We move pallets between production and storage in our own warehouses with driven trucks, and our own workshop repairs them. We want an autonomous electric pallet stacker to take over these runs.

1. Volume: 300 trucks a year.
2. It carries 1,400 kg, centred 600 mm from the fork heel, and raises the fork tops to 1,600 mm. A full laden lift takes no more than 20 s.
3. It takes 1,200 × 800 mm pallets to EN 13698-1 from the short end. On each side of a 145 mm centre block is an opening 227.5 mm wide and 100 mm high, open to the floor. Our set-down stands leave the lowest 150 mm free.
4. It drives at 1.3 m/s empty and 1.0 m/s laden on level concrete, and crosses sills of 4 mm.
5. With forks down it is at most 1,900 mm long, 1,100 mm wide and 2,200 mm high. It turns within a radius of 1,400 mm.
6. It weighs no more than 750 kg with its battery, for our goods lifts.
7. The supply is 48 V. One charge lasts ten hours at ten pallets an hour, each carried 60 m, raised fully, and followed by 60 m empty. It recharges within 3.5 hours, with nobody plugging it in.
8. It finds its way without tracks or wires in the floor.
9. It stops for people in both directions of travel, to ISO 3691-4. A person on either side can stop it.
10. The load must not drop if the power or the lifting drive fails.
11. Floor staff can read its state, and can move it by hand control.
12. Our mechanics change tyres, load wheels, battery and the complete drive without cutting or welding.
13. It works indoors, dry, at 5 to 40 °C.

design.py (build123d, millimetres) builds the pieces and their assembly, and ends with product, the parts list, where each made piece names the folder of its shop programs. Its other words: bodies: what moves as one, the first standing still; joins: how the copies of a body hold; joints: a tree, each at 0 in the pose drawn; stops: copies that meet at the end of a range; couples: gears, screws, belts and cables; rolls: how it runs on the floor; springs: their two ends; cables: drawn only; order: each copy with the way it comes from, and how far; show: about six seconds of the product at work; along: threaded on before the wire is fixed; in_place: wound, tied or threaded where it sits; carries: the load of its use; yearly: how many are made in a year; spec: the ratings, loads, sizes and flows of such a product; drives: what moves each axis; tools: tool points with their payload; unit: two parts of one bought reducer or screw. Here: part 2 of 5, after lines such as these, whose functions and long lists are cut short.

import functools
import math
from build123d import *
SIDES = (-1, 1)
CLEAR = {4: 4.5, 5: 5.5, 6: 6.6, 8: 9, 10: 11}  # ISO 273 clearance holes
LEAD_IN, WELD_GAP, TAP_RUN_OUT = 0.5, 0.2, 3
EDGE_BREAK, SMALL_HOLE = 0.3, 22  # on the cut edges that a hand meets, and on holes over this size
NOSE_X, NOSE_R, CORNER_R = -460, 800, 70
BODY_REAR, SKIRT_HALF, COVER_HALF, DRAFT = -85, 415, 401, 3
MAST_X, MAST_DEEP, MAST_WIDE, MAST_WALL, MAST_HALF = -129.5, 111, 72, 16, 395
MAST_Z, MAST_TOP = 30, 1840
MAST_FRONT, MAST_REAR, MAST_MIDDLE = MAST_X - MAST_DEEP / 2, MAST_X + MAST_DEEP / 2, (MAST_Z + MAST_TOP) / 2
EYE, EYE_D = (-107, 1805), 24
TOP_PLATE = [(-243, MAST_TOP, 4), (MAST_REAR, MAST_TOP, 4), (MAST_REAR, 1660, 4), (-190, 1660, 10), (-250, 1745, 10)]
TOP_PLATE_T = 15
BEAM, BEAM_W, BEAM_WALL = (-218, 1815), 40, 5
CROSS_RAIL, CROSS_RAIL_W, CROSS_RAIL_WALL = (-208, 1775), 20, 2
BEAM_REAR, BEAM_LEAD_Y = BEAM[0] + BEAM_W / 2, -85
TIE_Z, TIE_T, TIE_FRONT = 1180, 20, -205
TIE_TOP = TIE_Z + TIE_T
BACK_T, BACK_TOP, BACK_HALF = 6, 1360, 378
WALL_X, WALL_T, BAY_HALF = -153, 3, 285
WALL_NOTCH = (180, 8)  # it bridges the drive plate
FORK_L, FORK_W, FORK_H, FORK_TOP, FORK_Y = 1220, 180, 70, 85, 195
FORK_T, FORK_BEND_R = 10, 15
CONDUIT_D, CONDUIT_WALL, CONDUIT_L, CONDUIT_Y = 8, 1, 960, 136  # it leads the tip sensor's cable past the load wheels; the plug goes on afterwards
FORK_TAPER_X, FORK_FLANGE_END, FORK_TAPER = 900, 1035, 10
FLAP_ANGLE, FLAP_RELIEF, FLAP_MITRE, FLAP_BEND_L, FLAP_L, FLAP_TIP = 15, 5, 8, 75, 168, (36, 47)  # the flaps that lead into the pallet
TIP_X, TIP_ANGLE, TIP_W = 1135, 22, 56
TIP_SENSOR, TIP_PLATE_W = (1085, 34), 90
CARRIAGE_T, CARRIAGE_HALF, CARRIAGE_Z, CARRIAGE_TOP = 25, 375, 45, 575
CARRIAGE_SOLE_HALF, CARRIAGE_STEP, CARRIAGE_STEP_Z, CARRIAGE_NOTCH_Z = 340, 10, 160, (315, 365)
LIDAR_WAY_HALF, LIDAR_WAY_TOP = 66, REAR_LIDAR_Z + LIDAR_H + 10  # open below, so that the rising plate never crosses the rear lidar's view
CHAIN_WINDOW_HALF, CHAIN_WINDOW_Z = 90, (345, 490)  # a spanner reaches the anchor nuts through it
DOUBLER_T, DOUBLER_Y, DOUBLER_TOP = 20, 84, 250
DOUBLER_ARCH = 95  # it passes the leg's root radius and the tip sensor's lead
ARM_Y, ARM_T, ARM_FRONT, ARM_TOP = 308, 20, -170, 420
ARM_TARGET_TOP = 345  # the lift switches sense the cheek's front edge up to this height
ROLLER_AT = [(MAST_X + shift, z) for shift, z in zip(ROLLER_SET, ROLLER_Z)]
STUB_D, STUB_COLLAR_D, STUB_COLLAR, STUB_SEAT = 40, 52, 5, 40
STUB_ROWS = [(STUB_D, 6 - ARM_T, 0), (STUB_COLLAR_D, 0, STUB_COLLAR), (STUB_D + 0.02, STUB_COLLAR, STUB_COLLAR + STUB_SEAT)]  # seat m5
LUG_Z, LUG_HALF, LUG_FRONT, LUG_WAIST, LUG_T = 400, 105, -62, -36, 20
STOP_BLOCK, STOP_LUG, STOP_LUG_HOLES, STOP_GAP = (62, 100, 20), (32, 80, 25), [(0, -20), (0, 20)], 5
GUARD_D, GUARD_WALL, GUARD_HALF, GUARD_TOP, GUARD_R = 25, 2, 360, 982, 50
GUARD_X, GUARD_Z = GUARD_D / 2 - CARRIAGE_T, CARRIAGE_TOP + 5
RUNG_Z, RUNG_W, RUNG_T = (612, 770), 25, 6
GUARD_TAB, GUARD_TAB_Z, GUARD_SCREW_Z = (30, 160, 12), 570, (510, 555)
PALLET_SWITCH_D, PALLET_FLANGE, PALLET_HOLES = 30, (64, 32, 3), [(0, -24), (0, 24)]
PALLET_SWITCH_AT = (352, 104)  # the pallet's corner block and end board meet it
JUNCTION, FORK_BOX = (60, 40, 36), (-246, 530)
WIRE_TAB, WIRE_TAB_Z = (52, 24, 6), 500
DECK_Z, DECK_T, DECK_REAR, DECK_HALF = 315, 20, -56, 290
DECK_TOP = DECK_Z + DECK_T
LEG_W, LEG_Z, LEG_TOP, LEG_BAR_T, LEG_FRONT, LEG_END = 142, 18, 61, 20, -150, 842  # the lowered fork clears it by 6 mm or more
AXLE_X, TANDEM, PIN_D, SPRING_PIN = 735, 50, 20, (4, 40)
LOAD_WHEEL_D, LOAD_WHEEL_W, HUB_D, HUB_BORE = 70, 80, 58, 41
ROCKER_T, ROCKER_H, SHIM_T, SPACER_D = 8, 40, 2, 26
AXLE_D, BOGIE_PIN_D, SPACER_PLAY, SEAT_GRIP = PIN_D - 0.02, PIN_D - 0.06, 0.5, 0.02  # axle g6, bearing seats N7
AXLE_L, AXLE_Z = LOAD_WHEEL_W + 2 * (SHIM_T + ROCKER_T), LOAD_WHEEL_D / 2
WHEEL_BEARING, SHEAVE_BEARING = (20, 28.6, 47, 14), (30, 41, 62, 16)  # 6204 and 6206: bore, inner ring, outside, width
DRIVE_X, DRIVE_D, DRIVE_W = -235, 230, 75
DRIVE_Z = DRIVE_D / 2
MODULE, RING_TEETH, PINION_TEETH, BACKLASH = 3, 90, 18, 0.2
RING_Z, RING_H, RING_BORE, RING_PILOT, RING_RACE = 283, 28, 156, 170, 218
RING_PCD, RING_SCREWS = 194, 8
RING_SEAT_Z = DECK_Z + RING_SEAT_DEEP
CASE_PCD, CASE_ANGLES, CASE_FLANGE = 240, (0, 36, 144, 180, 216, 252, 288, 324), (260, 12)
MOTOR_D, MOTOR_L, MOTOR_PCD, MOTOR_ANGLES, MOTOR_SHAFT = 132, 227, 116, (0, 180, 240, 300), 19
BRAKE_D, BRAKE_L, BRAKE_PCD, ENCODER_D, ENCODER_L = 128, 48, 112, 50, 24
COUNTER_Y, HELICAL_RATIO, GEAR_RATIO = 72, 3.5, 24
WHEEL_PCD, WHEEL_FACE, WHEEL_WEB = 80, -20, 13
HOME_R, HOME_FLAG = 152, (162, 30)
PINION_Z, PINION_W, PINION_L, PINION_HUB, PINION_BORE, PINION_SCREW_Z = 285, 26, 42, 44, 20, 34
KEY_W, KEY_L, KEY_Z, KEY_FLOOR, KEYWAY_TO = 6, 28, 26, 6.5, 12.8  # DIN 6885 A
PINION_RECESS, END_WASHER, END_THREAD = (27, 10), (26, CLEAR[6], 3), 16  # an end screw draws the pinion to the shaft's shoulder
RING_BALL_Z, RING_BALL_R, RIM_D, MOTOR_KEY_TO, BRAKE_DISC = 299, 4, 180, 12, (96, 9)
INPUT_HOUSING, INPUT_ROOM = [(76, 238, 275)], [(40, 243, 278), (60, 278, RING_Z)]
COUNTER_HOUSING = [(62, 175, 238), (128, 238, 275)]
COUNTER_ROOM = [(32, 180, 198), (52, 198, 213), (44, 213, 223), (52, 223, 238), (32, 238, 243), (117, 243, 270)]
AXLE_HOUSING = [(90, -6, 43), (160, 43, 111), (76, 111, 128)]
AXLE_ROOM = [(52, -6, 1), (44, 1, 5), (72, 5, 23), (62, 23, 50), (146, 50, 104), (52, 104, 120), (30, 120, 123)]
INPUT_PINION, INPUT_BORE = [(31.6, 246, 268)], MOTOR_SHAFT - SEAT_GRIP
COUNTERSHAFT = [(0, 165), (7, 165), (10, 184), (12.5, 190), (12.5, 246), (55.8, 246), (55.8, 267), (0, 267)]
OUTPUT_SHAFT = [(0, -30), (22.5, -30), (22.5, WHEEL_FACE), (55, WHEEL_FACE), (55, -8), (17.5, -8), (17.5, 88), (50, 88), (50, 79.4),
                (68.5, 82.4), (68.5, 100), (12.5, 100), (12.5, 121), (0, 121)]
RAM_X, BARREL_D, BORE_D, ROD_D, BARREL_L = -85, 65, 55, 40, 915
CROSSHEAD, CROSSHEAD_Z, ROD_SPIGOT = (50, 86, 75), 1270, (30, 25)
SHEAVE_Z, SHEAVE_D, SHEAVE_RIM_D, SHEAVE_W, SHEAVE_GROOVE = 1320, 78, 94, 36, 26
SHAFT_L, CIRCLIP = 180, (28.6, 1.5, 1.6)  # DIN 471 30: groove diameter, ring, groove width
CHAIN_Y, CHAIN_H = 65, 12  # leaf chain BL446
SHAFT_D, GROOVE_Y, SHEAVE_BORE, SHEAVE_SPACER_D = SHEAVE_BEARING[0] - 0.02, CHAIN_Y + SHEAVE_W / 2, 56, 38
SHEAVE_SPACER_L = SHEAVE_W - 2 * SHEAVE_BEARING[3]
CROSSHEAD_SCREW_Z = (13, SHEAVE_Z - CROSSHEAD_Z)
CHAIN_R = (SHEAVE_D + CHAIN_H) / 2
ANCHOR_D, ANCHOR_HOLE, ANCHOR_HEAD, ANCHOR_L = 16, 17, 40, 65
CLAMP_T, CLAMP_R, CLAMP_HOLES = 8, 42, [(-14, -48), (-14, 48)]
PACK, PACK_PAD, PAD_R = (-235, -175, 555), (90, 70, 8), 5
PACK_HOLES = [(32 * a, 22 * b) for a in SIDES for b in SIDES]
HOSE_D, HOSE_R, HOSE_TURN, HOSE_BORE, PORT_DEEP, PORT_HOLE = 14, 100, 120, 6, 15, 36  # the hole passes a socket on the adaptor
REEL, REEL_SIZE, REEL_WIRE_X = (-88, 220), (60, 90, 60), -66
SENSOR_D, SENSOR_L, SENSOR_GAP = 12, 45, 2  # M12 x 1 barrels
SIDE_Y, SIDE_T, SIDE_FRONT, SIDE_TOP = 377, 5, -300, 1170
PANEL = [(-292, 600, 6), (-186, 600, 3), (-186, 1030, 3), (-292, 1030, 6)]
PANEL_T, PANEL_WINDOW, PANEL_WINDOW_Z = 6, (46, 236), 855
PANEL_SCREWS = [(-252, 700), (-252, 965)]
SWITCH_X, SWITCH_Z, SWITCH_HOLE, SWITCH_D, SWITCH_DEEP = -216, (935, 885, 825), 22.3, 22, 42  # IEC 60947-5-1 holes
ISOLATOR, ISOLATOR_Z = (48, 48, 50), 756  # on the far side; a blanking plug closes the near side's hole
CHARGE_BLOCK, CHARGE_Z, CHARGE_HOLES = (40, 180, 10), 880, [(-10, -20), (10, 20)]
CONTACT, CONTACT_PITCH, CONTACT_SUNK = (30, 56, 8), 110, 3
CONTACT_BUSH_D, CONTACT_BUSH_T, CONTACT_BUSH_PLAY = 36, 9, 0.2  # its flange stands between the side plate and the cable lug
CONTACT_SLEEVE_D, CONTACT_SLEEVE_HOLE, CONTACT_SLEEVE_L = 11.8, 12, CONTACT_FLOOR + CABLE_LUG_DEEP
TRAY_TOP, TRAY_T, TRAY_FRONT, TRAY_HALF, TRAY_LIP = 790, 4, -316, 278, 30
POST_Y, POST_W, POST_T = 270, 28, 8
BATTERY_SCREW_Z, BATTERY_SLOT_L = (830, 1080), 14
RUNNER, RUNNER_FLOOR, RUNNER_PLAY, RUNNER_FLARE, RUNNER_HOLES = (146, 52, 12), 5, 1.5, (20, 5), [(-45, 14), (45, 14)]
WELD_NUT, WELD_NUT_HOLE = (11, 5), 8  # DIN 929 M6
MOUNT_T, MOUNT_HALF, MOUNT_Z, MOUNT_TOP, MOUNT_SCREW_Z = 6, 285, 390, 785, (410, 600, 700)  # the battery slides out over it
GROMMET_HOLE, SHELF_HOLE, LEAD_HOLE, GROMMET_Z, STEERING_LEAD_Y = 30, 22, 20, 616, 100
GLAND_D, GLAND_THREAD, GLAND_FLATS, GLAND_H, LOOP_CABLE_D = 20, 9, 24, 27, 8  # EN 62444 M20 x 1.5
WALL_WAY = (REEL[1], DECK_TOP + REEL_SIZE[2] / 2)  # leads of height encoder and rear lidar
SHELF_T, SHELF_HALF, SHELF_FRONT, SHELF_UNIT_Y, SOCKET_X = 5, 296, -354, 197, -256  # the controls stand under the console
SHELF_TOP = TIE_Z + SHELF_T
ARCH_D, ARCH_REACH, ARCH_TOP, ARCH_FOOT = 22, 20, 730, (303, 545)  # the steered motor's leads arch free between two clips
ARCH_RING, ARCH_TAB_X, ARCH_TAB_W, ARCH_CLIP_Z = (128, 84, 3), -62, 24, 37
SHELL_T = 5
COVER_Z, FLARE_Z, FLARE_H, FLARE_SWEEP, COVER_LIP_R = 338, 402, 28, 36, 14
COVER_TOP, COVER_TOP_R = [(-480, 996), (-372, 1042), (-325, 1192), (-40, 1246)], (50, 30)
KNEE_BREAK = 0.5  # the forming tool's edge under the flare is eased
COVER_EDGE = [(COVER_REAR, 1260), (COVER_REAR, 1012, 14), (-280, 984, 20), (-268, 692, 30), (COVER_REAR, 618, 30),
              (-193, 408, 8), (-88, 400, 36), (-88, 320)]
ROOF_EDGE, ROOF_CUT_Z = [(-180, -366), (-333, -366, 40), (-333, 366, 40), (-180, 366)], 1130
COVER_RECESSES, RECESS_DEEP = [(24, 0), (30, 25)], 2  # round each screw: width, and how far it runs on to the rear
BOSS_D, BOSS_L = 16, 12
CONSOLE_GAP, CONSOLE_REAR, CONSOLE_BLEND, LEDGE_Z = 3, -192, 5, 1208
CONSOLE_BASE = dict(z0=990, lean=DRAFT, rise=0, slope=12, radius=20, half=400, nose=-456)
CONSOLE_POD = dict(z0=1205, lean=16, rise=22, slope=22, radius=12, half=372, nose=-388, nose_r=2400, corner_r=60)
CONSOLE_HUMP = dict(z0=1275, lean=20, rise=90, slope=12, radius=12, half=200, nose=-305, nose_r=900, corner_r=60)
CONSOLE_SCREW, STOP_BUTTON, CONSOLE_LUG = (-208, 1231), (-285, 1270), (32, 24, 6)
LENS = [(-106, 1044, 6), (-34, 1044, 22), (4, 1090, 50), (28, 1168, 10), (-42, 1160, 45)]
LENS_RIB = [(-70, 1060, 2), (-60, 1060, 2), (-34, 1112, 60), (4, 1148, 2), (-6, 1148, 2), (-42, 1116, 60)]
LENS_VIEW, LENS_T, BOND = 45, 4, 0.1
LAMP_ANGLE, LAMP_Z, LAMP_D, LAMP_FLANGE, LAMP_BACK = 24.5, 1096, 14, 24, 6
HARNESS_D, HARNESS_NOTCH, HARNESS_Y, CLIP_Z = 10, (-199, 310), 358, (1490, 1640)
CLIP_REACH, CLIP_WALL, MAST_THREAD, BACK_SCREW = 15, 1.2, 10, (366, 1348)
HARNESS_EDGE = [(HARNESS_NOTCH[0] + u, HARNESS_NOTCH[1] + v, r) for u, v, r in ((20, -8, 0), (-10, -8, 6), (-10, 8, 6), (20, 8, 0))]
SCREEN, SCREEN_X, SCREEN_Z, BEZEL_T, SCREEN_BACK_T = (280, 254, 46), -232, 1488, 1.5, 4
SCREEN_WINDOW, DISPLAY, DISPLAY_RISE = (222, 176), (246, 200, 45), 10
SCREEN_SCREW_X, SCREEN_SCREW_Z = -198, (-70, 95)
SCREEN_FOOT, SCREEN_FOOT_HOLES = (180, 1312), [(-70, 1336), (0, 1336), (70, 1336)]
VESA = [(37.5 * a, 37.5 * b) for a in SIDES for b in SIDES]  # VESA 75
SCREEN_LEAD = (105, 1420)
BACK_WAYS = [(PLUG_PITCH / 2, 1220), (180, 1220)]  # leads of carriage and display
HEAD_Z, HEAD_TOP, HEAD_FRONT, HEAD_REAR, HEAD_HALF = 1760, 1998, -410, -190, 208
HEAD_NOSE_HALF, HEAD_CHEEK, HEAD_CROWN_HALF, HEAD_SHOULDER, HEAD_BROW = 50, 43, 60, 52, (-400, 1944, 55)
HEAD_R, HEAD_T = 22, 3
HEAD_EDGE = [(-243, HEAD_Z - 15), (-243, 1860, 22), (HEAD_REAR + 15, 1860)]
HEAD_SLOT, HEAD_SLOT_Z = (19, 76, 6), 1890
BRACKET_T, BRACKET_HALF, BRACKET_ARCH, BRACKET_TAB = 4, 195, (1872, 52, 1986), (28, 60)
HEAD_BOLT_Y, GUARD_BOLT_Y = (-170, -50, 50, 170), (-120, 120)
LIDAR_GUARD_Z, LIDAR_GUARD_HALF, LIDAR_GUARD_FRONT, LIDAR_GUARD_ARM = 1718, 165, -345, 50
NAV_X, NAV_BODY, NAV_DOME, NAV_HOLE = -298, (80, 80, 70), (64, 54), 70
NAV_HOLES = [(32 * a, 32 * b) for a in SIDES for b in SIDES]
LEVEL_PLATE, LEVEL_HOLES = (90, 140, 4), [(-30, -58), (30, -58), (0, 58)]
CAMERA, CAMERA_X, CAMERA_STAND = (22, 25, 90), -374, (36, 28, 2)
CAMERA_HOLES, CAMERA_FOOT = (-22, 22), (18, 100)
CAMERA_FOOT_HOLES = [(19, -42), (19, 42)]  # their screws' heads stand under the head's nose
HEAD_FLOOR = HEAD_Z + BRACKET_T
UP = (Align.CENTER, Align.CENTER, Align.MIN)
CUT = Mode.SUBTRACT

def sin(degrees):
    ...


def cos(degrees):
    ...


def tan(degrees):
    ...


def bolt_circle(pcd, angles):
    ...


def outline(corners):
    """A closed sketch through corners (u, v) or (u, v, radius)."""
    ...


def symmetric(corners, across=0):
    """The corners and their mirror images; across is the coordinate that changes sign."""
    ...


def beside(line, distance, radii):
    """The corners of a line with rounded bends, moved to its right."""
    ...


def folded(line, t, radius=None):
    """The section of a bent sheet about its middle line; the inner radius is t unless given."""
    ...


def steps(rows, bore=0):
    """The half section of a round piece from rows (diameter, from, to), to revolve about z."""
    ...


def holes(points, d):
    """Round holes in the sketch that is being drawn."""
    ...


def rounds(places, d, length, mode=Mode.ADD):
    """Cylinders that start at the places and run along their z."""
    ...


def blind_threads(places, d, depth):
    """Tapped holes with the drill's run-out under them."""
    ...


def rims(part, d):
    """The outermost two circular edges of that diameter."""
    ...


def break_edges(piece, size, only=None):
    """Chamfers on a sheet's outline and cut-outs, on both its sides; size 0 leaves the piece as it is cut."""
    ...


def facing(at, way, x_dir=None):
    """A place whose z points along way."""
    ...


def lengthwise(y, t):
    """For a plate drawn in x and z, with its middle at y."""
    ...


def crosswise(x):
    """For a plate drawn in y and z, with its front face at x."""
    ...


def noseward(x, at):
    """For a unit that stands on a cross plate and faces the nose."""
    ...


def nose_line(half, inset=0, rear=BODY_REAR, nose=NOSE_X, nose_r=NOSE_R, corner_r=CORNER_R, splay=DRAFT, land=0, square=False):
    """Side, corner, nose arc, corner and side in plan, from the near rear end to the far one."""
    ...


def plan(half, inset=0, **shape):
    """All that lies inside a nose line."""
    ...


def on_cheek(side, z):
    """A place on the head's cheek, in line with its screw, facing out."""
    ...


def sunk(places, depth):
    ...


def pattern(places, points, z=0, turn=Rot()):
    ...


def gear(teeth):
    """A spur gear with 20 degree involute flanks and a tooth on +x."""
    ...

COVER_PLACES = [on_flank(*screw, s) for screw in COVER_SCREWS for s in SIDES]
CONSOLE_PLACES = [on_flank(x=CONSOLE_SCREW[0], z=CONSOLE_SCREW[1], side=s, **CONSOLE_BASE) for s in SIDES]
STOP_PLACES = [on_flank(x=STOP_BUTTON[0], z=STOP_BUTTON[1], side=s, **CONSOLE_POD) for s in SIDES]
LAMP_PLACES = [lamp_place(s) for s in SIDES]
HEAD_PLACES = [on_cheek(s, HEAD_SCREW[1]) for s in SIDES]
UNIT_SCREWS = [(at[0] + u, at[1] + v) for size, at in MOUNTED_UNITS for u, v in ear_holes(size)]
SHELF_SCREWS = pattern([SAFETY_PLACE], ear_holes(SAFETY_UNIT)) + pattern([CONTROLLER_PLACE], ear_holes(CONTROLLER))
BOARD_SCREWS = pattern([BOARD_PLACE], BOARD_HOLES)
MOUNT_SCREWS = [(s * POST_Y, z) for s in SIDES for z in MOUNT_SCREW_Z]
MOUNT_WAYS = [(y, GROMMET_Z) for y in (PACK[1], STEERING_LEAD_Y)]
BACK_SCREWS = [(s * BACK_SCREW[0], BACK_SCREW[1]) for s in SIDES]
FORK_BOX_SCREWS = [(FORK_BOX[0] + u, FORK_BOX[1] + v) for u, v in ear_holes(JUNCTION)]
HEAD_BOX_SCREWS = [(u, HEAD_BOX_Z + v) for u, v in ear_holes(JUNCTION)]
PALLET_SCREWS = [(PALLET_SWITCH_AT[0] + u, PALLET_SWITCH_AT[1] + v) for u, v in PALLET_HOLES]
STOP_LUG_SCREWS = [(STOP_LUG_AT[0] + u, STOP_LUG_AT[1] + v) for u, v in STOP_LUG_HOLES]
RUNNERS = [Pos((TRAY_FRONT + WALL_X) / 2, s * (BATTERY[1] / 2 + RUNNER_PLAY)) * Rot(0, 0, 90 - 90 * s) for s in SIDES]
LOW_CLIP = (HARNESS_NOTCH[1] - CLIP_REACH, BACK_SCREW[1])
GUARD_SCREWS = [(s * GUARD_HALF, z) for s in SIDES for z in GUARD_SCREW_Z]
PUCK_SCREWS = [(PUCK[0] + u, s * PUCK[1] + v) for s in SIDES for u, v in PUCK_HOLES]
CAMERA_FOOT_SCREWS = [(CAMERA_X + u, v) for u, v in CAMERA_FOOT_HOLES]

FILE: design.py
# Mast and body frame

def make_mast_upright():
    """Rolled channel; the back of its web lies on y = 0."""
    with BuildPart() as upright:
        with BuildSketch():
            Rectangle(MAST_DEEP, MAST_WIDE, align=(Align.CENTER, Align.MIN))
            with Locations((0, MAST_WALL)):
                Rectangle(MAST_DEEP - 2 * MAST_WALL, MAST_WIDE, align=(Align.CENTER, Align.MIN), mode=CUT)
        extrude(amount=(MAST_TOP - MAST_Z) / 2, both=True)
        chamfer(upright.faces().filter_by(Axis.Z).edges(), EDGE_BREAK)
        eyes = [(EYE[0] - MAST_X, 0, s * (EYE[1] - MAST_MIDDLE)) for s in SIDES]  # one at each end: it serves both sides
        rounds([facing(at, (0, 1, 0)) for at in eyes], EYE_D, MAST_WALL, CUT)
        clips = [(-MAST_DEEP / 2, MAST_HALF - HARNESS_Y + CLIP_REACH, MAST_MIDDLE - z) for z in CLIP_Z]
        backs = [(-MAST_DEEP / 2, MAST_HALF - BACK_SCREW[0], s * (BACK_SCREW[1] - MAST_MIDDLE)) for s in SIDES]
        blind_threads([facing(at, (1, 0, 0)) for at in clips + backs], 5, MAST_THREAD)
    return upright.part


def make_mast_top_plate():
    with BuildPart() as plate:
        with BuildSketch():
            add(outline(TOP_PLATE))
            holes([EYE], EYE_D)
        extrude(amount=TOP_PLATE_T)
    return plate.part


def make_stop_block():
    """Welded along its sides and top, it also backs the flange that the upper roller bears on at full lift."""
    with BuildPart() as block:
        with BuildSketch():
            RectangleRounded(*STOP_BLOCK[:2], 3)
        extrude(amount=STOP_BLOCK[2])
    return block.part


def make_top_beam():
    with BuildPart() as beam:
        with BuildSketch(Plane.XZ):
            RectangleRounded(BEAM_W, BEAM_W, 1.5 * BEAM_WALL)
            RectangleRounded(BEAM_W - 2 * BEAM_WALL, BEAM_W - 2 * BEAM_WALL, BEAM_WALL / 2, mode=CUT)
        extrude(amount=MAST_HALF, both=True)
        rounds([facing((BEAM_W / 2, y, 0), (-1, 0, 0)) for y in HEAD_BOLT_Y + GUARD_BOLT_Y], 5, BEAM_WALL, CUT)
        rounds([facing((BEAM_W / 2, -ARM_Y, 0), (-1, 0, 0))], SENSOR_D, BEAM_WALL, CUT)
        rounds([facing((0, BEAM_LEAD_Y, BEAM_W / 2), (0, 0, -1))], LEAD_HOLE, BEAM_WALL, CUT)
    return beam.part


def make_cross_tube():
    inside = CROSS_RAIL_W - 2 * CROSS_RAIL_WALL
    with BuildPart() as rail:
        with BuildSketch(Plane.XZ):
            RectangleRounded(CROSS_RAIL_W, CROSS_RAIL_W, 1.5 * CROSS_RAIL_WALL)
            RectangleRounded(inside, inside, CROSS_RAIL_WALL / 2, mode=CUT)
        extrude(amount=MAST_HALF, both=True)
    return rail.part


def make_rear_wall():
    half = [(WALL_X + WALL_T / 2, BAY_HALF - WALL_T / 2), (MAST_FRONT - WALL_T / 2, BAY_HALF - WALL_T / 2),
            (MAST_FRONT - WALL_T / 2, MAST_HALF - MAST_WIDE + 20)]
    with BuildPart() as wall:
        extrude(Pos(0, 0, DECK_TOP) * folded(symmetric(half[::-1], 1), WALL_T), TIE_Z - DECK_TOP)
        with BuildSketch(Plane.YZ.offset(WALL_X)):
            with Locations(PACK[1:]):
                Circle(PORT_HOLE / 2)
            with Locations(WALL_WAY):
                Circle(GROMMET_HOLE / 2)
            with Locations((0, DECK_TOP)):
                RectangleRounded(WALL_NOTCH[0], 2 * WALL_NOTCH[1], 5)
            with Locations(*[(PACK[1] + u, PACK[2] + v) for u, v in PACK_HOLES]):
                Circle(CLEAR[8] / 2)
        extrude(amount=WALL_T, mode=CUT)
        rounds([noseward(MAST_FRONT, ARCH_FOOT)], WELD_NUT_HOLE, WALL_T, CUT)
    return wall.part


def make_mast_tie(edge_break=EDGE_BREAK):
    end = SIDE_Y - SIDE_T
    with BuildPart() as tie:
        with BuildSketch():
            add(outline(symmetric([(TIE_FRONT, end), (MAST_FRONT, end), (MAST_FRONT, DECK_HALF, 10), (RAM_X, DECK_HALF, 10)], 1)))
            holes([(RAM_X, 0)], BARREL_D + 0.6)
            holes([(RAM_X - CHAIN_R, s * CHAIN_Y) for s in SIDES], ANCHOR_HOLE)
            holes([(RAM_X + u, v) for u, v in CLAMP_HOLES], 8)
            holes([(RAM_X - CHAIN_R, FORK_BOX[0])], GLAND_D)
        extrude(amount=TIE_T)
        break_edges(tie, edge_break)
    return tie.part


def make_control_shelf():
    with BuildPart() as shelf:
        with BuildSketch():
            add(outline(symmetric([(SHELF_FRONT, SHELF_HALF, 6), (TIE_FRONT, SHELF_HALF)], 1)))
            holes(sunk(SHELF_SCREWS + BOARD_SCREWS, SHELF_TOP), 4)
        extrude(amount=SHELF_T)
    return shelf.part


def make_console_back(edge_break=EDGE_BREAK):
    with BuildPart() as plate:
        with BuildSketch():
            add(outline(symmetric([(BACK_HALF, TIE_TOP), (BACK_HALF, BACK_TOP, 10)])))
            holes(BACK_WAYS, GROMMET_HOLE)
            holes(SCREEN_FOOT_HOLES, 6)
            holes(BACK_SCREWS, CLEAR[5])
            holes([LOW_CLIP], 5)
        extrude(amount=BACK_T)
        break_edges(plate, edge_break)
    return plate.part


def make_console_lug():
    with BuildPart() as lug:
        Box(*CONSOLE_LUG, align=(Align.MAX, Align.CENTER, Align.MIN))
    return lug.part


def make_cover_boss():
    with BuildPart() as boss:
        revolve(steps([(BOSS_D, 0, BOSS_L)], 6), Axis.Z)
        chamfer(rims(boss, BOSS_D)[1], LEAD_IN)
    return boss.part


def make_side_plate():
    with BuildPart() as plate:
        with BuildSketch():
            add(outline([(SIDE_FRONT, DECK_TOP), (MAST_FRONT, DECK_TOP), (MAST_FRONT, SIDE_TOP), (SIDE_FRONT, SIDE_TOP, 20)]))
            holes([(SWITCH_X, z) for z in (*SWITCH_Z, ISOLATOR_Z)], SWITCH_HOLE)
            holes(PANEL_SCREWS, 5)
            holes([(SWITCH_X - u, CHARGE_Z + v) for u, v in CHARGE_HOLES], 5)
        extrude(amount=SIDE_T)
    return plate.part


def make_battery_tray():
    front, rear, top = TRAY_FRONT + TRAY_T / 2, WALL_X - TRAY_T / 2, -TRAY_T / 2
    with BuildPart() as tray:
        extrude(Plane.XZ * folded([(front, -TRAY_LIP), (front, top), (rear, top), (rear, -TRAY_LIP)], TRAY_T), TRAY_HALF, both=True)
        rounds(pattern(RUNNERS, RUNNER_HOLES, -TRAY_T), WELD_NUT_HOLE, TRAY_T, CUT)
    return tray.part


def make_battery_runner():
    """The battery slides on its floor; the guide's face lies on y = 0 and flares at both ends, so that it serves either side."""
    (long, wide, high), (flare_l, flare) = RUNNER, RUNNER_FLARE
    with BuildPart() as runner:
        Box(long, wide, high, align=UP)
        with BuildSketch(Plane.XY.offset(RUNNER_FLOOR)):
            add(outline(symmetric([(long / 2 - flare_l, 0), (long / 2, flare), (long / 2, -wide / 2)])))
        extrude(amount=high, mode=CUT)
        rounds(RUNNER_HOLES, CLEAR[6], high, CUT)
    return runner.part


def make_post():
    with BuildPart() as post:
        with BuildSketch():
            add(outline(symmetric([(POST_W / 2, DECK_TOP), (POST_W / 2, TIE_Z)])))
            holes([(0, z) for z in MOUNT_SCREW_Z], 6)
            holes([(0, z) for z in BATTERY_SCREW_Z], 8)
        extrude(amount=POST_T)
    return post.part


def make_electrical_plate():
    with BuildPart() as plate:
        with BuildSketch():
            add(outline(symmetric([(MOUNT_HALF, MOUNT_Z, 8), (MOUNT_HALF, MOUNT_TOP, 8)])))
            holes(MOUNT_SCREWS, CLEAR[6])
            holes(MOUNT_WAYS, GROMMET_HOLE)
            holes(UNIT_SCREWS, 4)
        extrude(amount=MOUNT_T)
    return plate.part


def make_side_panel():
    with BuildPart() as panel:
        with BuildSketch():
            add(outline(PANEL))
            with Locations((SWITCH_X, PANEL_WINDOW_Z)):
                RectangleRounded(*PANEL_WINDOW, 6, mode=CUT)
            holes(PANEL_SCREWS, CLEAR[5])
        extrude(amount=PANEL_T)
    return panel.part


def make_charging_block():
    studs = [(0, s * CONTACT_PITCH / 2) for s in SIDES]
    with BuildPart() as block:
        with BuildSketch():
            RectangleRounded(*CHARGE_BLOCK[:2], 4)
            holes(studs, CONTACT_SLEEVE_HOLE)
            holes(CHARGE_HOLES, CLEAR[5])
        extrude(amount=CHARGE_BLOCK[2])
        with BuildSketch(Plane.XY.offset(CHARGE_BLOCK[2])):
            with Locations(*studs):
                RectangleRounded(CONTACT[0] + 0.6, CONTACT[1] + 0.6, 6)
        extrude(amount=-CONTACT_SUNK, mode=CUT)
    return block.part


def make_charging_contact():
    with BuildPart() as contact:
        with BuildSketch():
            RectangleRounded(*CONTACT[:2], 6)
            holes([(0, 0)], 6)
        extrude(amount=CONTACT[2])
    return contact.part


def make_contact_sleeve():
    """It carries the charging current and the screw's force through the block and the bush."""
    return sleeve(CONTACT_SLEEVE_D, CLEAR[6], CONTACT_SLEEVE_L)


def make_contact_bush():
    """It lines the side plate's hole and insulates sleeve and cable lug from the steel."""
    rows = [(CONTACT_BUSH_D, 0, CONTACT_BUSH_T), (SWITCH_D, CONTACT_BUSH_T, CONTACT_BUSH_T + SIDE_T - CONTACT_BUSH_PLAY)]
    with BuildPart() as bush:
        revolve(steps(rows, CONTACT_SLEEVE_HOLE), Axis.Z)
        chamfer(rims(bush, SWITCH_D)[1], LEAD_IN)
    return bush.part


def make_pump_pad():
    """A doubler that spreads the power pack's weight over the rear wall."""
    with BuildPart() as pad:
        with BuildSketch():
            RectangleRounded(*PACK_PAD[:2], PAD_R)
            holes(PACK_HOLES, CLEAR[8])
            holes([(0, 0)], PORT_HOLE)
        extrude(amount=PACK_PAD[2])
    return pad.part


def make_loop_bracket():
    """It lies under the brake's screws and holds the steered end of the motor's leads."""
    d, bore, t = ARCH_RING
    edge, tab = ARCH_TAB_X + 2 * t, ARCH_TAB_X + t / 2
    with BuildPart() as bracket:
        with BuildSketch():
            Circle(d / 2)
            with Locations((edge, 0)):
                Rectangle(d, d, align=(Align.MAX, Align.CENTER), mode=CUT)
            holes([(0, 0)], bore)
            holes(bolt_circle(BRAKE_PCD, 3), CLEAR[6])
        extrude(amount=t)
        extrude(Plane.XZ.offset(-ARCH_REACH) * folded([(edge + t, t / 2), (tab, t / 2), (tab, ARCH_CLIP_Z + 11)], t), ARCH_TAB_W / 2, both=True)
        rounds([crosswise(ARCH_TAB_X) * Pos(ARCH_REACH, ARCH_CLIP_Z)], WELD_NUT_HOLE, t, CUT)
    return bracket.part


# Load wheels

def make_bogie_plate():
    with BuildPart() as rocker:
        with BuildSketch():
            RectangleRounded(2 * TANDEM + ROCKER_H + 4, ROCKER_H, 15)
            holes([(-TANDEM, 0), (0, 0), (TANDEM, 0)], PIN_D)
        extrude(amount=ROCKER_T)
        rounds([facing((s * TANDEM, -ROCKER_H / 2, ROCKER_T / 2), (0, 1, 0)) for s in SIDES], SPRING_PIN[0], ROCKER_H, CUT)
    return rocker.part


def cross_pinned(d, length, *holes_at):
    with BuildPart() as pin:
        Cylinder(d / 2, length, align=UP)
        chamfer(rims(pin, d), 2 * LEAD_IN)
        rounds([facing((0, -d, z), (0, 1, 0)) for z in holes_at], SPRING_PIN[0], 2 * d, CUT)
    return pin.part


def make_bogie_pin():
    return cross_pinned(BOGIE_PIN_D, LEG_W, LEG_BAR_T / 2)


def make_load_axle():
    return cross_pinned(AXLE_D, AXLE_L, ROCKER_T / 2, AXLE_L - ROCKER_T / 2)


def make_load_wheel_hub():
    seat, width = WHEEL_BEARING[2] - SEAT_GRIP, WHEEL_BEARING[3]
    with BuildPart() as hub:
        revolve(steps([(HUB_D, 0, LOAD_WHEEL_W)], HUB_BORE), Axis.Z)
        rounds([(0, 0, 0), (0, 0, LOAD_WHEEL_W - width)], seat, width, CUT)
        chamfer(rims(hub, seat), LEAD_IN)
    return hub.part


def make_load_wheel_tyre():
    inner, outer = HUB_D / 2, LOAD_WHEEL_D / 2
    with BuildPart() as tyre:
        revolve(Plane.XZ * outline([(inner, 1), (outer, 2, 3), (outer, LOAD_WHEEL_W - 2, 3), (inner, LOAD_WHEEL_W - 1)]), Axis.Z)
    return tyre.part


def sleeve(d, bore, length):
    with BuildPart() as ring:
        revolve(steps([(d, 0, length)], bore), Axis.Z)
    return ring.part


def make_wheel_spacer():
    return sleeve(SPACER_D, PIN_D + SPACER_PLAY, LOAD_WHEEL_W - 2 * WHEEL_BEARING[3])


def make_wheel_shim():
    return sleeve(SPACER_D, PIN_D + SPACER_PLAY, SHIM_T)


# Carriage

def over_leg(top=FORK_TOP - FORK_T):
    """The corners of the arch by which the carriage straddles a leg."""
    low, inside = FORK_TOP - FORK_H, FORK_W / 2 - FORK_T
    return [(FORK_Y - inside, low), (FORK_Y - inside, top, FORK_BEND_R), (FORK_Y + inside, top, FORK_BEND_R), (FORK_Y + inside, low)]


def make_carriage_plate(edge_break=EDGE_BREAK):
    side, wide, narrow = CARRIAGE_HALF, CARRIAGE_HALF + CARRIAGE_STEP, CARRIAGE_HALF - CARRIAGE_STEP
    half = [(LIDAR_WAY_HALF, LIDAR_WAY_TOP, 25), (LIDAR_WAY_HALF, FORK_TOP - FORK_H, 6), *over_leg(),
            (CARRIAGE_SOLE_HALF, FORK_TOP - FORK_H, 10), (wide, CARRIAGE_Z, 10), (wide, CARRIAGE_STEP_Z, 4), (side, CARRIAGE_STEP_Z, 4),
            (side, CARRIAGE_NOTCH_Z[0], 4), *((narrow, z, 4) for z in CARRIAGE_NOTCH_Z), (side, CARRIAGE_NOTCH_Z[1], 4), (side, CARRIAGE_TOP, 4)]
    window = [(LUG_HALF, CHAIN_WINDOW_Z[0], 15), (LUG_HALF, LUG_Z + LUG_T), (CHAIN_WINDOW_HALF, LUG_Z + LUG_T), (CHAIN_WINDOW_HALF, CHAIN_WINDOW_Z[1], 15)]
    with BuildPart() as plate:
        with BuildSketch():
            add(outline(symmetric(half)))
            add(outline(symmetric(window)), mode=CUT)
            holes(GUARD_SCREWS, 8)
            holes([PALLET_SWITCH_AT], PALLET_SWITCH_D + 1)
        extrude(amount=CARRIAGE_T)
        blind_threads([(*at, 0) for at in FORK_BOX_SCREWS + PALLET_SCREWS], 4, 9)
        break_edges(plate, edge_break)
    return plate.part

def make_heel_doubler():
    """It stiffens the plate from fork to cheek, so that both flanges of the fork share the load."""
    low, cheek = FORK_TOP - FORK_H, ARM_Y - ARM_T / 2
    with BuildPart() as doubler:
        extrude(outline([(DOUBLER_Y, low), *over_leg(DOUBLER_ARCH), (cheek, low), (cheek, DOUBLER_TOP), (DOUBLER_Y, DOUBLER_TOP, 30)]), DOUBLER_T)
    return doubler.part


def make_fork(edge_break=EDGE_BREAK):
    """A pressed channel with its top face on z = 0; two flaps run in from its flanges, beside a tongue that is bent down."""
    side, middle, corner = (FORK_W - FORK_T) / 2, -FORK_T / 2, FORK_BEND_R + FORK_T
    root = Vector(FORK_FLANGE_END + FLAP_RELIEF, FORK_W / 2 - corner * cos(FLAP_ANGLE) - FLAP_MITRE * sin(FLAP_ANGLE))
    neck = root + Vector(cos(FLAP_ANGLE), -sin(FLAP_ANGLE)) * FLAP_BEND_L
    flap = [(-FLAP_MITRE, FORK_TAPER - FORK_H), (-FLAP_MITRE, -corner), (FLAP_BEND_L, -corner), *((FLAP_L, -z, 4) for z in FLAP_TIP)]
    tongue = (FORK_L - TIP_X - FORK_T / 2 * sin(TIP_ANGLE)) / cos(TIP_ANGLE)
    slope = Plane((TIP_X, 0, middle), x_dir=(cos(TIP_ANGLE), 0, -sin(TIP_ANGLE)), z_dir=(sin(TIP_ANGLE), 0, cos(TIP_ANGLE)))
    knee = [(neck.X, middle), (TIP_X, middle), (TIP_X + 15 * cos(TIP_ANGLE), middle - 15 * sin(TIP_ANGLE))]
    with BuildPart() as fork:
        extrude(Plane.YZ * folded(symmetric([(side, -FORK_H), (side, middle)]), FORK_T, FORK_BEND_R), FORK_FLANGE_END)
        taper = [(FORK_TAPER_X, -FORK_H), (FORK_FLANGE_END, -FORK_H), (FORK_FLANGE_END, FORK_TAPER - FORK_H)]
        extrude(Plane.XZ * outline(taper), FORK_W, both=True, mode=CUT)
        extrude(outline(symmetric([(FORK_FLANGE_END, root.Y), (root.X, root.Y), (neck.X, neck.Y)], 1)), -FORK_T)
        for s in SIDES:  # the mitre between flange and flap is welded and ground flush; it is drawn open
            hinge_line, wall = Pos(root.X, s * root.Y) * Rot(0, 0, -s * FLAP_ANGLE), s * (corner + middle)
            extrude(hinge_line * (Plane.YZ * folded([(-s, middle), (wall, middle), (wall, -corner - 1)], FORK_T, FORK_BEND_R)), FLAP_BEND_L)
            extrude(hinge_line * lengthwise(wall, FORK_T) * outline(flap), FORK_T)
        extrude(Plane.XZ * folded(knee, FORK_T, FORK_BEND_R), neck.Y, both=True)
        extrude(slope * outline(symmetric([(15, neck.Y), (tongue, TIP_W / 2, 20)], 1)), FORK_T / 2, both=True)
        break_edges(fork, edge_break, only=lambda e: e.length > FORK_T and (e.geom_type == GeomType.LINE or e.center().X < neck.X))  # not in the bend reliefs
    return fork.part


def make_fork_conduit():
    return sleeve(CONDUIT_D, CONDUIT_D - 2 * CONDUIT_WALL, CONDUIT_L)


def make_fork_tip_plate():
    with BuildPart() as plate:
        with BuildSketch():
            add(outline(symmetric([(20, TIP_SENSOR[1] - 14, 6), (TIP_PLATE_W / 2, FORK_TOP - FORK_T)])))
            holes([(0, TIP_SENSOR[1])], SENSOR_D)
        extrude(amount=FORK_T)
    return plate.part


def make_carriage_cheek():
    with BuildPart() as arm:
        with BuildSketch():
            add(outline([(ARM_FRONT, MAST_Z, 12), (-CARRIAGE_T, MAST_Z), (-CARRIAGE_T, ARM_TOP), (-CARRIAGE_T - ARM_T, ARM_TOP, 6),
                         (MAST_X, ARM_TARGET_TOP, 30), (ARM_FRONT, ARM_TARGET_TOP, 3)]))
            holes(ROLLER_AT, STUB_D + 0.4)  # a jig holds the stubs for welding
            holes(STOP_LUG_SCREWS, 10)
        extrude(amount=ARM_T)
    return arm.part


def make_roller_stub():
    with BuildPart() as stub:
        revolve(steps(STUB_ROWS), Axis.Z)
        chamfer([rims(stub, STUB_ROWS[0][0])[0], rims(stub, STUB_ROWS[2][0])[1]], 2 * LEAD_IN)
    return stub.part


def make_chain_lug():
    """A bridge across the carriage's window, drawn up against its shoulders; the waist passes the cylinder."""
    end = LUG_HALF - WELD_GAP
    half = [(0, end), (-CARRIAGE_T, end), (LUG_FRONT, CHAIN_Y + 24, 10), (LUG_FRONT, CHAIN_Y - 22, 10), (LUG_WAIST, 20, 10)]
    with BuildPart() as lug:
        with BuildSketch():
            add(outline(symmetric(half, 1)))
            holes([(RAM_X + CHAIN_R, s * CHAIN_Y) for s in SIDES], ANCHOR_HOLE)
        extrude(amount=LUG_T)
    return lug.part


def make_stop_lug():
    """It is screwed to the cheek once the carriage stands in the mast."""
    with BuildPart() as lug:
        with BuildSketch():
            RectangleRounded(*STOP_LUG[:2], 3)
            holes(STOP_LUG_HOLES, CLEAR[10])
        extrude(amount=STOP_LUG[2])
    return lug.part


def make_wire_tab():
    with BuildPart() as tab:
        with BuildSketch():
            add(outline(symmetric([(-CARRIAGE_T, WIRE_TAB[1] / 2), (-CARRIAGE_T - WIRE_TAB[0], WIRE_TAB[1] / 2, 6)], 1)))
            holes([(REEL_WIRE_X, 0)], CLEAR[5])
        extrude(amount=WIRE_TAB[2])
    return tab.part


def make_guard_hoop():
    with BuildPart() as hoop:
        with BuildLine(Plane.YZ) as path:
            FilletPolyline(*symmetric([(-GUARD_HALF, 0), (-GUARD_HALF, GUARD_TOP - GUARD_Z)]), radius=GUARD_R)
        with BuildSketch():
            with Locations((0, -GUARD_HALF)):
                Circle(GUARD_D / 2)
                Circle(GUARD_D / 2 - GUARD_WALL, mode=CUT)
        sweep(path=path.wire())
    return hoop.part


def make_guard_bar(edge_break=EDGE_BREAK):
    with BuildPart() as rung:
        Box(2 * GUARD_HALF - GUARD_D, RUNG_W, RUNG_T)
        break_edges(rung, edge_break)
    return rung.part


def make_guard_tab():
    with BuildPart() as tab:
        with BuildSketch():
            RectangleRounded(*GUARD_TAB[:2], 4)
            holes([(0, z - GUARD_TAB_Z) for z in GUARD_SCREW_Z], CLEAR[8])
        extrude(amount=GUARD_TAB[2])
    return tab.part


# Crosshead and steering pinion

def make_crosshead():
    deep, wide, high = CROSSHEAD
    with BuildPart() as block:
        Box(deep, wide, high, align=UP)
        rounds([facing((0, -wide / 2, SHEAVE_Z - CROSSHEAD_Z), (0, 1, 0))], SHEAVE_BEARING[0], wide, CUT)
        rounds([(0, 0, 0)], ROD_SPIGOT[0], ROD_SPIGOT[1] + 1, CUT)
        mouths = block.edges().filter_by(GeomType.CIRCLE)
        chamfer([mouths.sort_by(Axis.Z)[0], mouths.sort_by(Axis.Y)[-1]], LEAD_IN)
        rounds([facing((0, 0, z), (1, 0, 0)) for z in CROSSHEAD_SCREW_Z], 8, deep / 2, CUT)
    return block.part


def make_sheave_shaft():
    with BuildPart() as shaft:
        Cylinder(SHAFT_D / 2, SHAFT_L)
        chamfer(rims(shaft, SHAFT_D), 2 * LEAD_IN)
        for start in (GROOVE_Y, -GROOVE_Y - CIRCLIP[2]):
            revolve(steps([(SHAFT_D + 1, start, start + CIRCLIP[2])], CIRCLIP[0]), Axis.Z, mode=CUT)
    return shaft.part


def make_sheave():
    rim, seat, width = (SHEAVE_W - SHEAVE_GROOVE) / 2, SHEAVE_BEARING[2] - SEAT_GRIP, SHEAVE_BEARING[3]
    with BuildPart() as sheave:
        revolve(steps([(SHEAVE_RIM_D, 0, rim), (SHEAVE_D, rim, SHEAVE_W - rim), (SHEAVE_RIM_D, SHEAVE_W - rim, SHEAVE_W)], SHEAVE_BORE), Axis.Z)
        rounds([(0, 0, 0), (0, 0, SHEAVE_W - width)], seat, width, CUT)
        chamfer(rims(sheave, seat) + rims(sheave, SHEAVE_RIM_D), LEAD_IN)
    return sheave.part


def make_sheave_spacer():
    return sleeve(SHEAVE_SPACER_D, SHEAVE_BEARING[0] + SPACER_PLAY, SHEAVE_SPACER_L)


def make_cylinder_yoke():
    inside = BARREL_D / 2 + 0.3
    with BuildPart() as clamp:
        with BuildSketch():
            Circle(CLAMP_R)
            add(outline(symmetric([(-26, CLAMP_HOLES[1][1] + 12, 5), (4, CLAMP_HOLES[1][1] + 12, 8)], 1)))
            Circle(inside, mode=CUT)
            Rectangle(2 * CLAMP_R, 2 * inside, align=(Align.MAX, Align.CENTER), mode=CUT)
            holes(CLAMP_HOLES, CLEAR[8])
        extrude(amount=CLAMP_T)
    return clamp.part


def make_steering_pinion():
    with BuildPart() as pinion:
        extrude(gear(PINION_TEETH), PINION_W)
        Cylinder(PINION_HUB / 2, PINION_L, align=UP)
        Cylinder(PINION_BORE / 2, PINION_L, align=UP, mode=CUT)
        rounds([(0, 0, 0)], *PINION_RECESS, CUT)
        chamfer([rims(pinion, PINION_BORE)[1], rims(pinion, PINION_HUB)[1]], LEAD_IN)
        Box(KEYWAY_TO, KEY_W, PINION_L, align=(Align.MIN, Align.CENTER, Align.MIN), mode=CUT)
        rounds([facing((0, 0, PINION_SCREW_Z), (1, 0, 0))], 5, PINION_HUB, CUT)
    return pinion.part


def make_pinion_washer():
    return sleeve(*END_WASHER)


# Covers

def under_roof(inset):
    """All that lies below the main cover's swept top edge."""
    line = beside(COVER_TOP, inset, COVER_TOP_R)
    with BuildPart() as room:
        extrude(Plane.XZ * outline([*line, (line[-1][0], 0), (line[0][0], 0)]), 2 * SKIRT_HALF, both=True)
    return room.part


def crease(half, inset, rear, z, rise):
    """A line round the cover, level along the flanks, that sweeps up through the corners to the nose."""
    line = nose_line(half, inset, rear=rear).order_edges()
    low, high = Pos(0, 0, z), Pos(0, 0, z + rise)
    edges = [low * line[0], high * line[2], low * line[4], low * Edge.make_line(line[4] @ 1, line[0] @ 0)]
    for flank, corner, end in ((line[0], line[1], line[2] @ 0), (line[4], line[3], line[2] @ 1)):
        start, top = flank @ 0 + Vector(0, 0, z), end + Vector(0, 0, z + rise)
        slant = Plane(start, z_dir=(flank % 0).cross(top - start))
        edges.append(Face.extrude(corner, (0, 0, 2 * z)).intersect(slant).edge())
    return Wire(edges)


@functools.cache
def cover_body(inset=0):
    """The main cover as a solid; with an inset, the room inside it."""
    drop = inset * math.tan(math.atan2(SKIRT_HALF - COVER_HALF, FLARE_H) / 2)
    rear = BODY_REAR + 25 + inset
    knee, rim = FLARE_Z - drop, FLARE_Z + FLARE_H - drop
    sections = [Pos(0, 0, COVER_Z - 4 * inset) * plan(SKIRT_HALF, inset, rear=rear).wire(), crease(SKIRT_HALF, inset, rear, knee, FLARE_SWEEP),
                crease(COVER_HALF, inset, rear, rim, FLARE_SWEEP), Pos(0, 0, COVER_EDGE[0][1]) * plan(COVER_HALF, inset, rear=rear).wire()]
    if inset:
        eased = SKIRT_HALF - KNEE_BREAK * (SKIRT_HALF - COVER_HALF) / FLARE_H
        sections[1:2] = [crease(half, inset, rear, knee + s * KNEE_BREAK, FLARE_SWEEP) for s, half in zip(SIDES, (SKIRT_HALF, eased))]
    with BuildPart() as body:
        add(Solid.make_loft(sections, ruled=True))
        add(under_roof(inset), mode=Mode.INTERSECT)
        top = body.edges().filter_by(lambda e: e.bounding_box().min.Z > COVER_TOP[0][1] - 20)
        fillet(top - top.filter_by(Axis.Y), COVER_LIP_R - inset)
    return body.part


def recess(wide, run):
    with BuildSketch() as sketch:
        Circle(wide / 2)
        if run:
            with Locations((run / 2, 0)):
                SlotOverall(run + wide, wide)
    return sketch.sketch


def make_main_cover():
    with BuildPart() as cover:
        add(cover_body())
        add(cover_body(SHELL_T), mode=CUT)
        extrude(Plane.XZ * outline([*COVER_EDGE, (0, COVER_EDGE[-1][1]), (0, COVER_EDGE[0][1])]), 2 * SKIRT_HALF, both=True, mode=CUT)
        extrude(Pos(0, 0, ROOF_CUT_Z) * outline(ROOF_EDGE), COVER_EDGE[0][1] - ROOF_CUT_Z, mode=CUT)
        for k, place in enumerate(COVER_PLACES):
            extrude(place * recess(*COVER_RECESSES[k // 2]), RECESS_DEEP, both=True, mode=CUT)
        rounds(sunk(COVER_PLACES, SHELL_T), CLEAR[6], SHELL_T, CUT)
    return cover.part


def tier(inset, z0, lean, rise, slope, radius, half, **shape):
    """One storey of the console: leaning walls under a sloping top with a rolled edge."""
    rear = CONSOLE_REAR + 5 * inset
    top = Plane((NOSE_X, 0, LEDGE_Z + rise), z_dir=(-sin(slope), 0, cos(slope))).offset(-inset)
    with BuildPart() as body:
        levels = (z0 - inset, LEDGE_Z + rise + (CONSOLE_REAR + 40 - NOSE_X) * tan(slope))
        loft([Pos(0, 0, z) * plan(half, inset / cos(lean) + (z - z0) * tan(lean), rear=rear, **shape) for z in levels], ruled=True)
        split(bisect_by=top, keep=Keep.BOTTOM)
        lid = body.faces().filter_by(GeomType.PLANE).sort_by(lambda f: f.normal_at().Z)[-1]
        fillet(lid.edges().filter_by(lambda e: e.center().X < rear - 1), radius - inset)
    return body.part


@functools.cache
def console_body(inset=0):
    with BuildPart() as body:
        add(tier(inset, **CONSOLE_BASE))
        for storey in (CONSOLE_POD, CONSOLE_HUMP):
            floor = body.faces().filter_by(GeomType.PLANE).filter_by(lambda f: f.normal_at().Z > 0.9).sort_by(Axis.Z)[-1]
            upper = tier(inset, **storey)
            add(upper)
            foot = body.edges().filter_by(lambda e: floor.distance_to(e @ 0.5) + upper.distance_to(e @ 0.5) < 0.01)
            fillet(foot, CONSOLE_BLEND + inset)
    return body.part


def make_console():
    with BuildPart() as console:
        add(console_body())
        add(console_body(SHELL_T), mode=CUT)
        add(under_roof(-CONSOLE_GAP), mode=CUT)
        extrude(Pos(0, 0, CONSOLE_HUMP["z0"]) * outline(HARNESS_EDGE), 100, mode=CUT)
        for places, d in ((CONSOLE_PLACES, CLEAR[6]), (STOP_PLACES, SWITCH_HOLE), (LAMP_PLACES, LAMP_D)):
            rounds(sunk(places, SHELL_T + 1), d, SHELL_T + 2, CUT)
    return console.part


@functools.cache
def make_far_lamp_lens():
    view = Plane((0, 0, 0), x_dir=(sin(LENS_VIEW), cos(LENS_VIEW), 0), z_dir=(cos(LENS_VIEW), -sin(LENS_VIEW), 0))
    with BuildPart() as groove:
        extrude(view * outline(LENS_RIB), -NOSE_R)
        add(tier(-LENS_T / 2, **CONSOLE_BASE), mode=CUT)
    with BuildPart() as lens:
        extrude(view.offset(-SKIRT_HALF) * outline(LENS), -SKIRT_HALF)
        add(tier(-LENS_T, **CONSOLE_BASE), mode=Mode.INTERSECT)
        add(tier(-BOND, **CONSOLE_BASE), mode=CUT)
        add(groove.part, mode=CUT)
    return lens.part


def make_near_lamp_lens():
    with BuildPart() as lens:
        mirror(make_far_lamp_lens(), Plane.XZ)
    return lens.part


@functools.cache
def head_body(inset=0):
    facets = [((HEAD_FRONT, 0, HEAD_Z), 0, DRAFT), ((HEAD_BROW[0], 0, HEAD_BROW[1]), 0, HEAD_BROW[2]), ((0, 0, HEAD_TOP), 0, 90)]
    for s in SIDES:
        facets += [((HEAD_FRONT, s * HEAD_NOSE_HALF, HEAD_Z), s * HEAD_CHEEK, DRAFT), ((0, s * HEAD_HALF, HEAD_Z), s * 90, DRAFT),
                   ((0, s * HEAD_CROWN_HALF, HEAD_TOP), s * 90, HEAD_SHOULDER)]
    rear, low = HEAD_REAR + 5 * inset, HEAD_Z - 5 * inset
    with BuildPart() as body:
        with Locations((rear, 0, low)):
            Box(2 * HEAD_HALF, 3 * HEAD_HALF, 2 * HEAD_HALF, align=(Align.MAX, Align.CENTER, Align.MIN))
        for at, turn, lean in facets:
            split(bisect_by=Plane(at, z_dir=(-cos(turn) * cos(lean), sin(turn) * cos(lean), sin(lean))).offset(-inset), keep=Keep.BOTTOM)
        fillet(body.edges().filter_by(lambda e: e.center().X < rear - 0.1 and e.center().Z > low + 0.1), HEAD_R - inset)
    return body.part


def make_head_shell():
    with BuildPart() as shell:
        add(head_body())
        add(head_body(HEAD_T), mode=CUT)
        extrude(Plane.XZ * outline([*HEAD_EDGE, (HEAD_EDGE[-1][0], HEAD_EDGE[0][1])]), 2 * HEAD_HALF, both=True, mode=CUT)
        with BuildSketch(Plane.YZ.offset(HEAD_FRONT)):
            with Locations((0, HEAD_SLOT_Z)):
                RectangleRounded(*HEAD_SLOT)
        extrude(amount=20, mode=CUT)
        rounds(sunk(HEAD_PLACES, HEAD_T), CLEAR[4], HEAD_T, CUT)
    return shell.part


# Head and screen

def make_head_bracket(edge_break=EDGE_BREAK):
    t, (tab_w, tab_h), (eaves, crown, ridge) = BRACKET_T, BRACKET_TAB, BRACKET_ARCH
    back, floor, front = BEAM_REAR + t / 2, HEAD_Z + t / 2, HEAD_FRONT + HEAD_T + 2
    corner = front + (BRACKET_HALF - HEAD_NOSE_HALF + 2) * tan(HEAD_CHEEK)
    with BuildPart() as bracket:
        extrude(Plane.XZ * folded([(front, floor), (back, floor), (back, ridge)], t), BRACKET_HALF, both=True)
        for s in SIDES:
            cheek = [(front, s * (HEAD_NOSE_HALF - 3)), (corner, s * BRACKET_HALF), (front, s * BRACKET_HALF)]
            extrude(Pos(0, 0, HEAD_Z) * outline(cheek), t, mode=CUT)
            extrude(Plane.YZ.offset(BEAM_REAR) * outline([(s * crown, ridge), (s * BRACKET_HALF, eaves), (s * BRACKET_HALF, ridge)]), t, mode=CUT)
            out = Vector(-cos(HEAD_CHEEK), s * sin(HEAD_CHEEK))
            section = Plane(on_cheek(s, floor).position - out * ((HEAD_T + t / 2) / cos(DRAFT)), x_dir=out, z_dir=out.cross(Vector(0, 0, 1)))
            with Locations(section.location):
                Box(18, t, tab_w + 2 * t + 2, mode=CUT)  # bend reliefs
            extrude(section * folded([(-15, 0), (0, 0), (-tab_h * sin(DRAFT), tab_h * cos(DRAFT))], t), tab_w / 2, both=True)
        rounds(sunk(HEAD_PLACES, HEAD_T + t), 4, t, CUT)
        rounds([(NAV_X, 0, HEAD_Z)], NAV_HOLE, t, CUT)
        rounds([(NAV_X + u, v, HEAD_Z) for u, v in LEVEL_HOLES], 4, t, CUT)
        rounds([(*at, HEAD_Z) for at in PUCK_SCREWS + CAMERA_FOOT_SCREWS], CLEAR[4], t, CUT)
        rounds([crosswise(BEAM_REAR) * Pos(y, BEAM[1]) for y in HEAD_BOLT_Y + GUARD_BOLT_Y], CLEAR[5], t, CUT)
        rounds([crosswise(BEAM_REAR) * Pos(*at) for at in HEAD_BOX_SCREWS], 4, t, CUT)
        break_edges(bracket, edge_break)
    return bracket.part


def make_lidar_guard(edge_break=EDGE_BREAK):
    t = BRACKET_T
    back, floor, edge = BEAM_REAR + 1.5 * t, LIDAR_GUARD_Z + t / 2, BEAM_REAR - 6
    half = [(LIDAR_GUARD_FRONT, 45, 20), (edge - 30, LIDAR_GUARD_HALF, 20), (edge, LIDAR_GUARD_HALF, 4)]
    with BuildPart() as guard:
        extrude(Pos(0, 0, LIDAR_GUARD_Z) * outline(symmetric(half, 1)), t)
        for y in GUARD_BOLT_Y:
            extrude(Plane.XZ.offset(-y) * folded([(edge, floor), (back, floor), (back, BEAM[1] + 15)], t), LIDAR_GUARD_ARM / 2, both=True)
            rounds([crosswise(BEAM_REAR + t) * Pos(y, BEAM[1])], CLEAR[5], t, CUT)
        break_edges(guard, edge_break)
    return guard.part


def make_levelling_plate():
    """It is shimmed level on its three standoffs; the shims are left out"""
    with BuildPart() as plate:
        with BuildSketch():
            RectangleRounded(*LEVEL_PLATE[:2], 8)
            holes([(0, 0)], NAV_HOLE)
            holes(NAV_HOLES + LEVEL_HOLES, CLEAR[4])
        extrude(amount=LEVEL_PLATE[2])
    return plate.part


def make_camera_bracket():
    wide, foot, t = CAMERA_STAND
    eye = HEAD_SLOT_Z - HEAD_FLOOR
    with BuildPart() as stand:
        extrude(Plane.XZ * folded([(foot, t / 2), (t / 2, t / 2), (t / 2, eye + 35)], t), wide / 2, both=True)
        with Locations((foot, 0, 0)):
            Box(*CAMERA_FOOT, t, align=(Align.MAX, Align.CENTER, Align.MIN))
        rounds([(*at, 0) for at in CAMERA_FOOT_HOLES], CLEAR[4], t, CUT)
        rounds([facing((0, 0, eye + v), (1, 0, 0)) for v in CAMERA_HOLES], CLEAR[4], t, CUT)
    return stand.part


def make_screen_bezel(edge_break=EDGE_BREAK):
    """A folded tray with its face on z = 0."""
    (wide, high, deep), t = SCREEN, BEZEL_T
    with BuildPart() as bezel:
        for plane, span, length in ((Plane.XZ, wide, high), (Plane.YZ, high, wide)):
            section = symmetric([((span - t) / 2, deep), ((span - t) / 2, t / 2)])
            extrude(plane * folded(section, t), length / 2 - 2.5 * t, both=True)
        with BuildSketch():
            with Locations((0, DISPLAY_RISE)):
                RectangleRounded(*SCREEN_WINDOW, 3)
        extrude(amount=t, mode=CUT)
        rounds([facing((-wide / 2, v, SCREEN_SCREW_X - SCREEN_X), (1, 0, 0)) for v in SCREEN_SCREW_Z], CLEAR[4], wide, CUT)
        break_edges(bezel, edge_break)
    return bezel.part


def make_screen_back(edge_break=EDGE_BREAK):
    """A channel with a foot; its inner face lies on z = 0."""
    t, half, high = SCREEN_BACK_T, SCREEN[0] / 2 - BEZEL_T, SCREEN[1] / 2 - 2
    with BuildPart() as back:
        extrude(Plane.XZ * folded(symmetric([(half - t / 2, -24), (half - t / 2, t / 2)]), t), high, both=True)
        extrude(outline(symmetric([(SCREEN_FOOT[0] / 2, -high), (SCREEN_FOOT[0] / 2, SCREEN_FOOT[1] - SCREEN_Z, 8)])), t)
        rounds([(u, v - SCREEN_Z, 0) for u, v in SCREEN_FOOT_HOLES], CLEAR[6], t, CUT)
        rounds([(u, v + DISPLAY_RISE, 0) for u, v in VESA], CLEAR[4], t, CUT)
        rounds([(SCREEN_LEAD[0], SCREEN_LEAD[1] - SCREEN_Z, 0)], 18, t, CUT)  # the display's plug stands in it
        rounds([facing((-half, v, SCREEN_SCREW_X - MAST_FRONT), (1, 0, 0)) for v in SCREEN_SCREW_Z], 4, 2 * half, CUT)
        break_edges(back, edge_break)
    return back.part


# Bought units of the drive; the ring, the case and its upright gears are drawn at their height above the floor

AXLE = Plane((0, 0, DRIVE_Z), x_dir=(1, 0, 0), z_dir=(0, 1, 0)).location


def make_slewing_inner_ring():
    with BuildPart() as ring:
        revolve(steps([(RING_RACE, DECK_Z - RING_H, RING_SEAT_Z), (RING_PILOT - 0.1, RING_SEAT_Z, RING_SEAT_Z + 5)], RING_BORE), Axis.Z)
        chamfer(rims(ring, RING_PILOT - 0.1)[1], 2 * LEAD_IN)
        with Locations((0, 0, RING_BALL_Z)):
            Torus(RING_RACE / 2, RING_BALL_R)  # the row of balls as one ring
        rounds([(*at, RING_SEAT_Z - 19) for at in bolt_circle(RING_PCD, RING_SCREWS)], 10, 19, CUT)
    return ring.part


def make_slewing_gear_ring():
    with BuildPart() as ring:
        extrude(Pos(0, 0, RING_Z) * gear(RING_TEETH), RING_H)
        rounds([(0, 0, RING_Z)], RING_RACE + 0.6, RING_H, CUT)
        with Locations((0, 0, RING_BALL_Z)):
            Torus(RING_RACE / 2, RING_BALL_R + 0.1, mode=CUT)
        rounds([(*at, RING_Z) for at in bolt_circle(CASE_PCD, CASE_ANGLES)], 10, 22, CUT)
    return ring.part


def make_gearbox_case():
    under = RING_Z - CASE_FLANGE[1]
    with BuildPart() as case:
        with BuildSketch(Plane.XY.offset(under)):
            Circle(CASE_FLANGE[0] / 2)
            Rectangle(*HOME_FLAG, align=(Align.MAX, Align.CENTER))
            holes(bolt_circle(CASE_PCD, CASE_ANGLES), CLEAR[10])
            holes(bolt_circle(MOTOR_PCD, MOTOR_ANGLES), CLEAR[8])
        extrude(amount=CASE_FLANGE[1])
        for place, rows, mode in ((Pos(), INPUT_HOUSING, Mode.ADD), (Pos(0, COUNTER_Y), COUNTER_HOUSING, Mode.ADD), (AXLE, AXLE_HOUSING, Mode.ADD),
                                  (Pos(), INPUT_ROOM, CUT), (Pos(0, COUNTER_Y), COUNTER_ROOM, CUT), (AXLE, AXLE_ROOM, CUT)):
            revolve(place * steps(rows), Axis(place), mode=mode)
    return case.part


def make_input_pinion():
    """It comes with the gearbox, and is pressed onto the motor's keyed shaft up to the shoulder."""
    with BuildPart() as pinion:
        revolve(steps(INPUT_PINION, INPUT_BORE), Axis.Z)
        chamfer(rims(pinion, INPUT_BORE)[1], LEAD_IN)
        Box(MOTOR_KEY_TO + 0.3, KEY_W, 2 * RING_Z, align=(Align.MIN, Align.CENTER, Align.MIN), mode=CUT)
    return pinion.part


def make_countershaft():
    """Helical wheel and spiral bevel pinion, drawn at their pitch surfaces."""
    with BuildPart() as shaft:
        revolve(Plane.XZ * outline(COUNTERSHAFT), Axis.Z)
    return shaft.part


def make_output_shaft():
    """Wheel flange, shaft and crown wheel, along the axle."""
    with BuildPart() as shaft:
        revolve(Plane.XZ * outline(OUTPUT_SHAFT), Axis.Z)
        rounds([(*at, WHEEL_FACE) for at in bolt_circle(WHEEL_PCD, 5)], 10, 12, CUT)
    return shaft.part


def make_drive_wheel_rim():
    with BuildPart() as rim:
        revolve(steps([(RIM_D, -DRIVE_W / 2, DRIVE_W / 2)], RIM_D - 20), Axis.Z)
        with BuildSketch(Plane.XY.offset(WHEEL_FACE)):
            Circle(RIM_D / 2 - 5)
            holes([(0, 0)], 45.1)
            holes(bolt_circle(WHEEL_PCD, 5), CLEAR[10])
        extrude(amount=-WHEEL_WEB)
    return rim.part
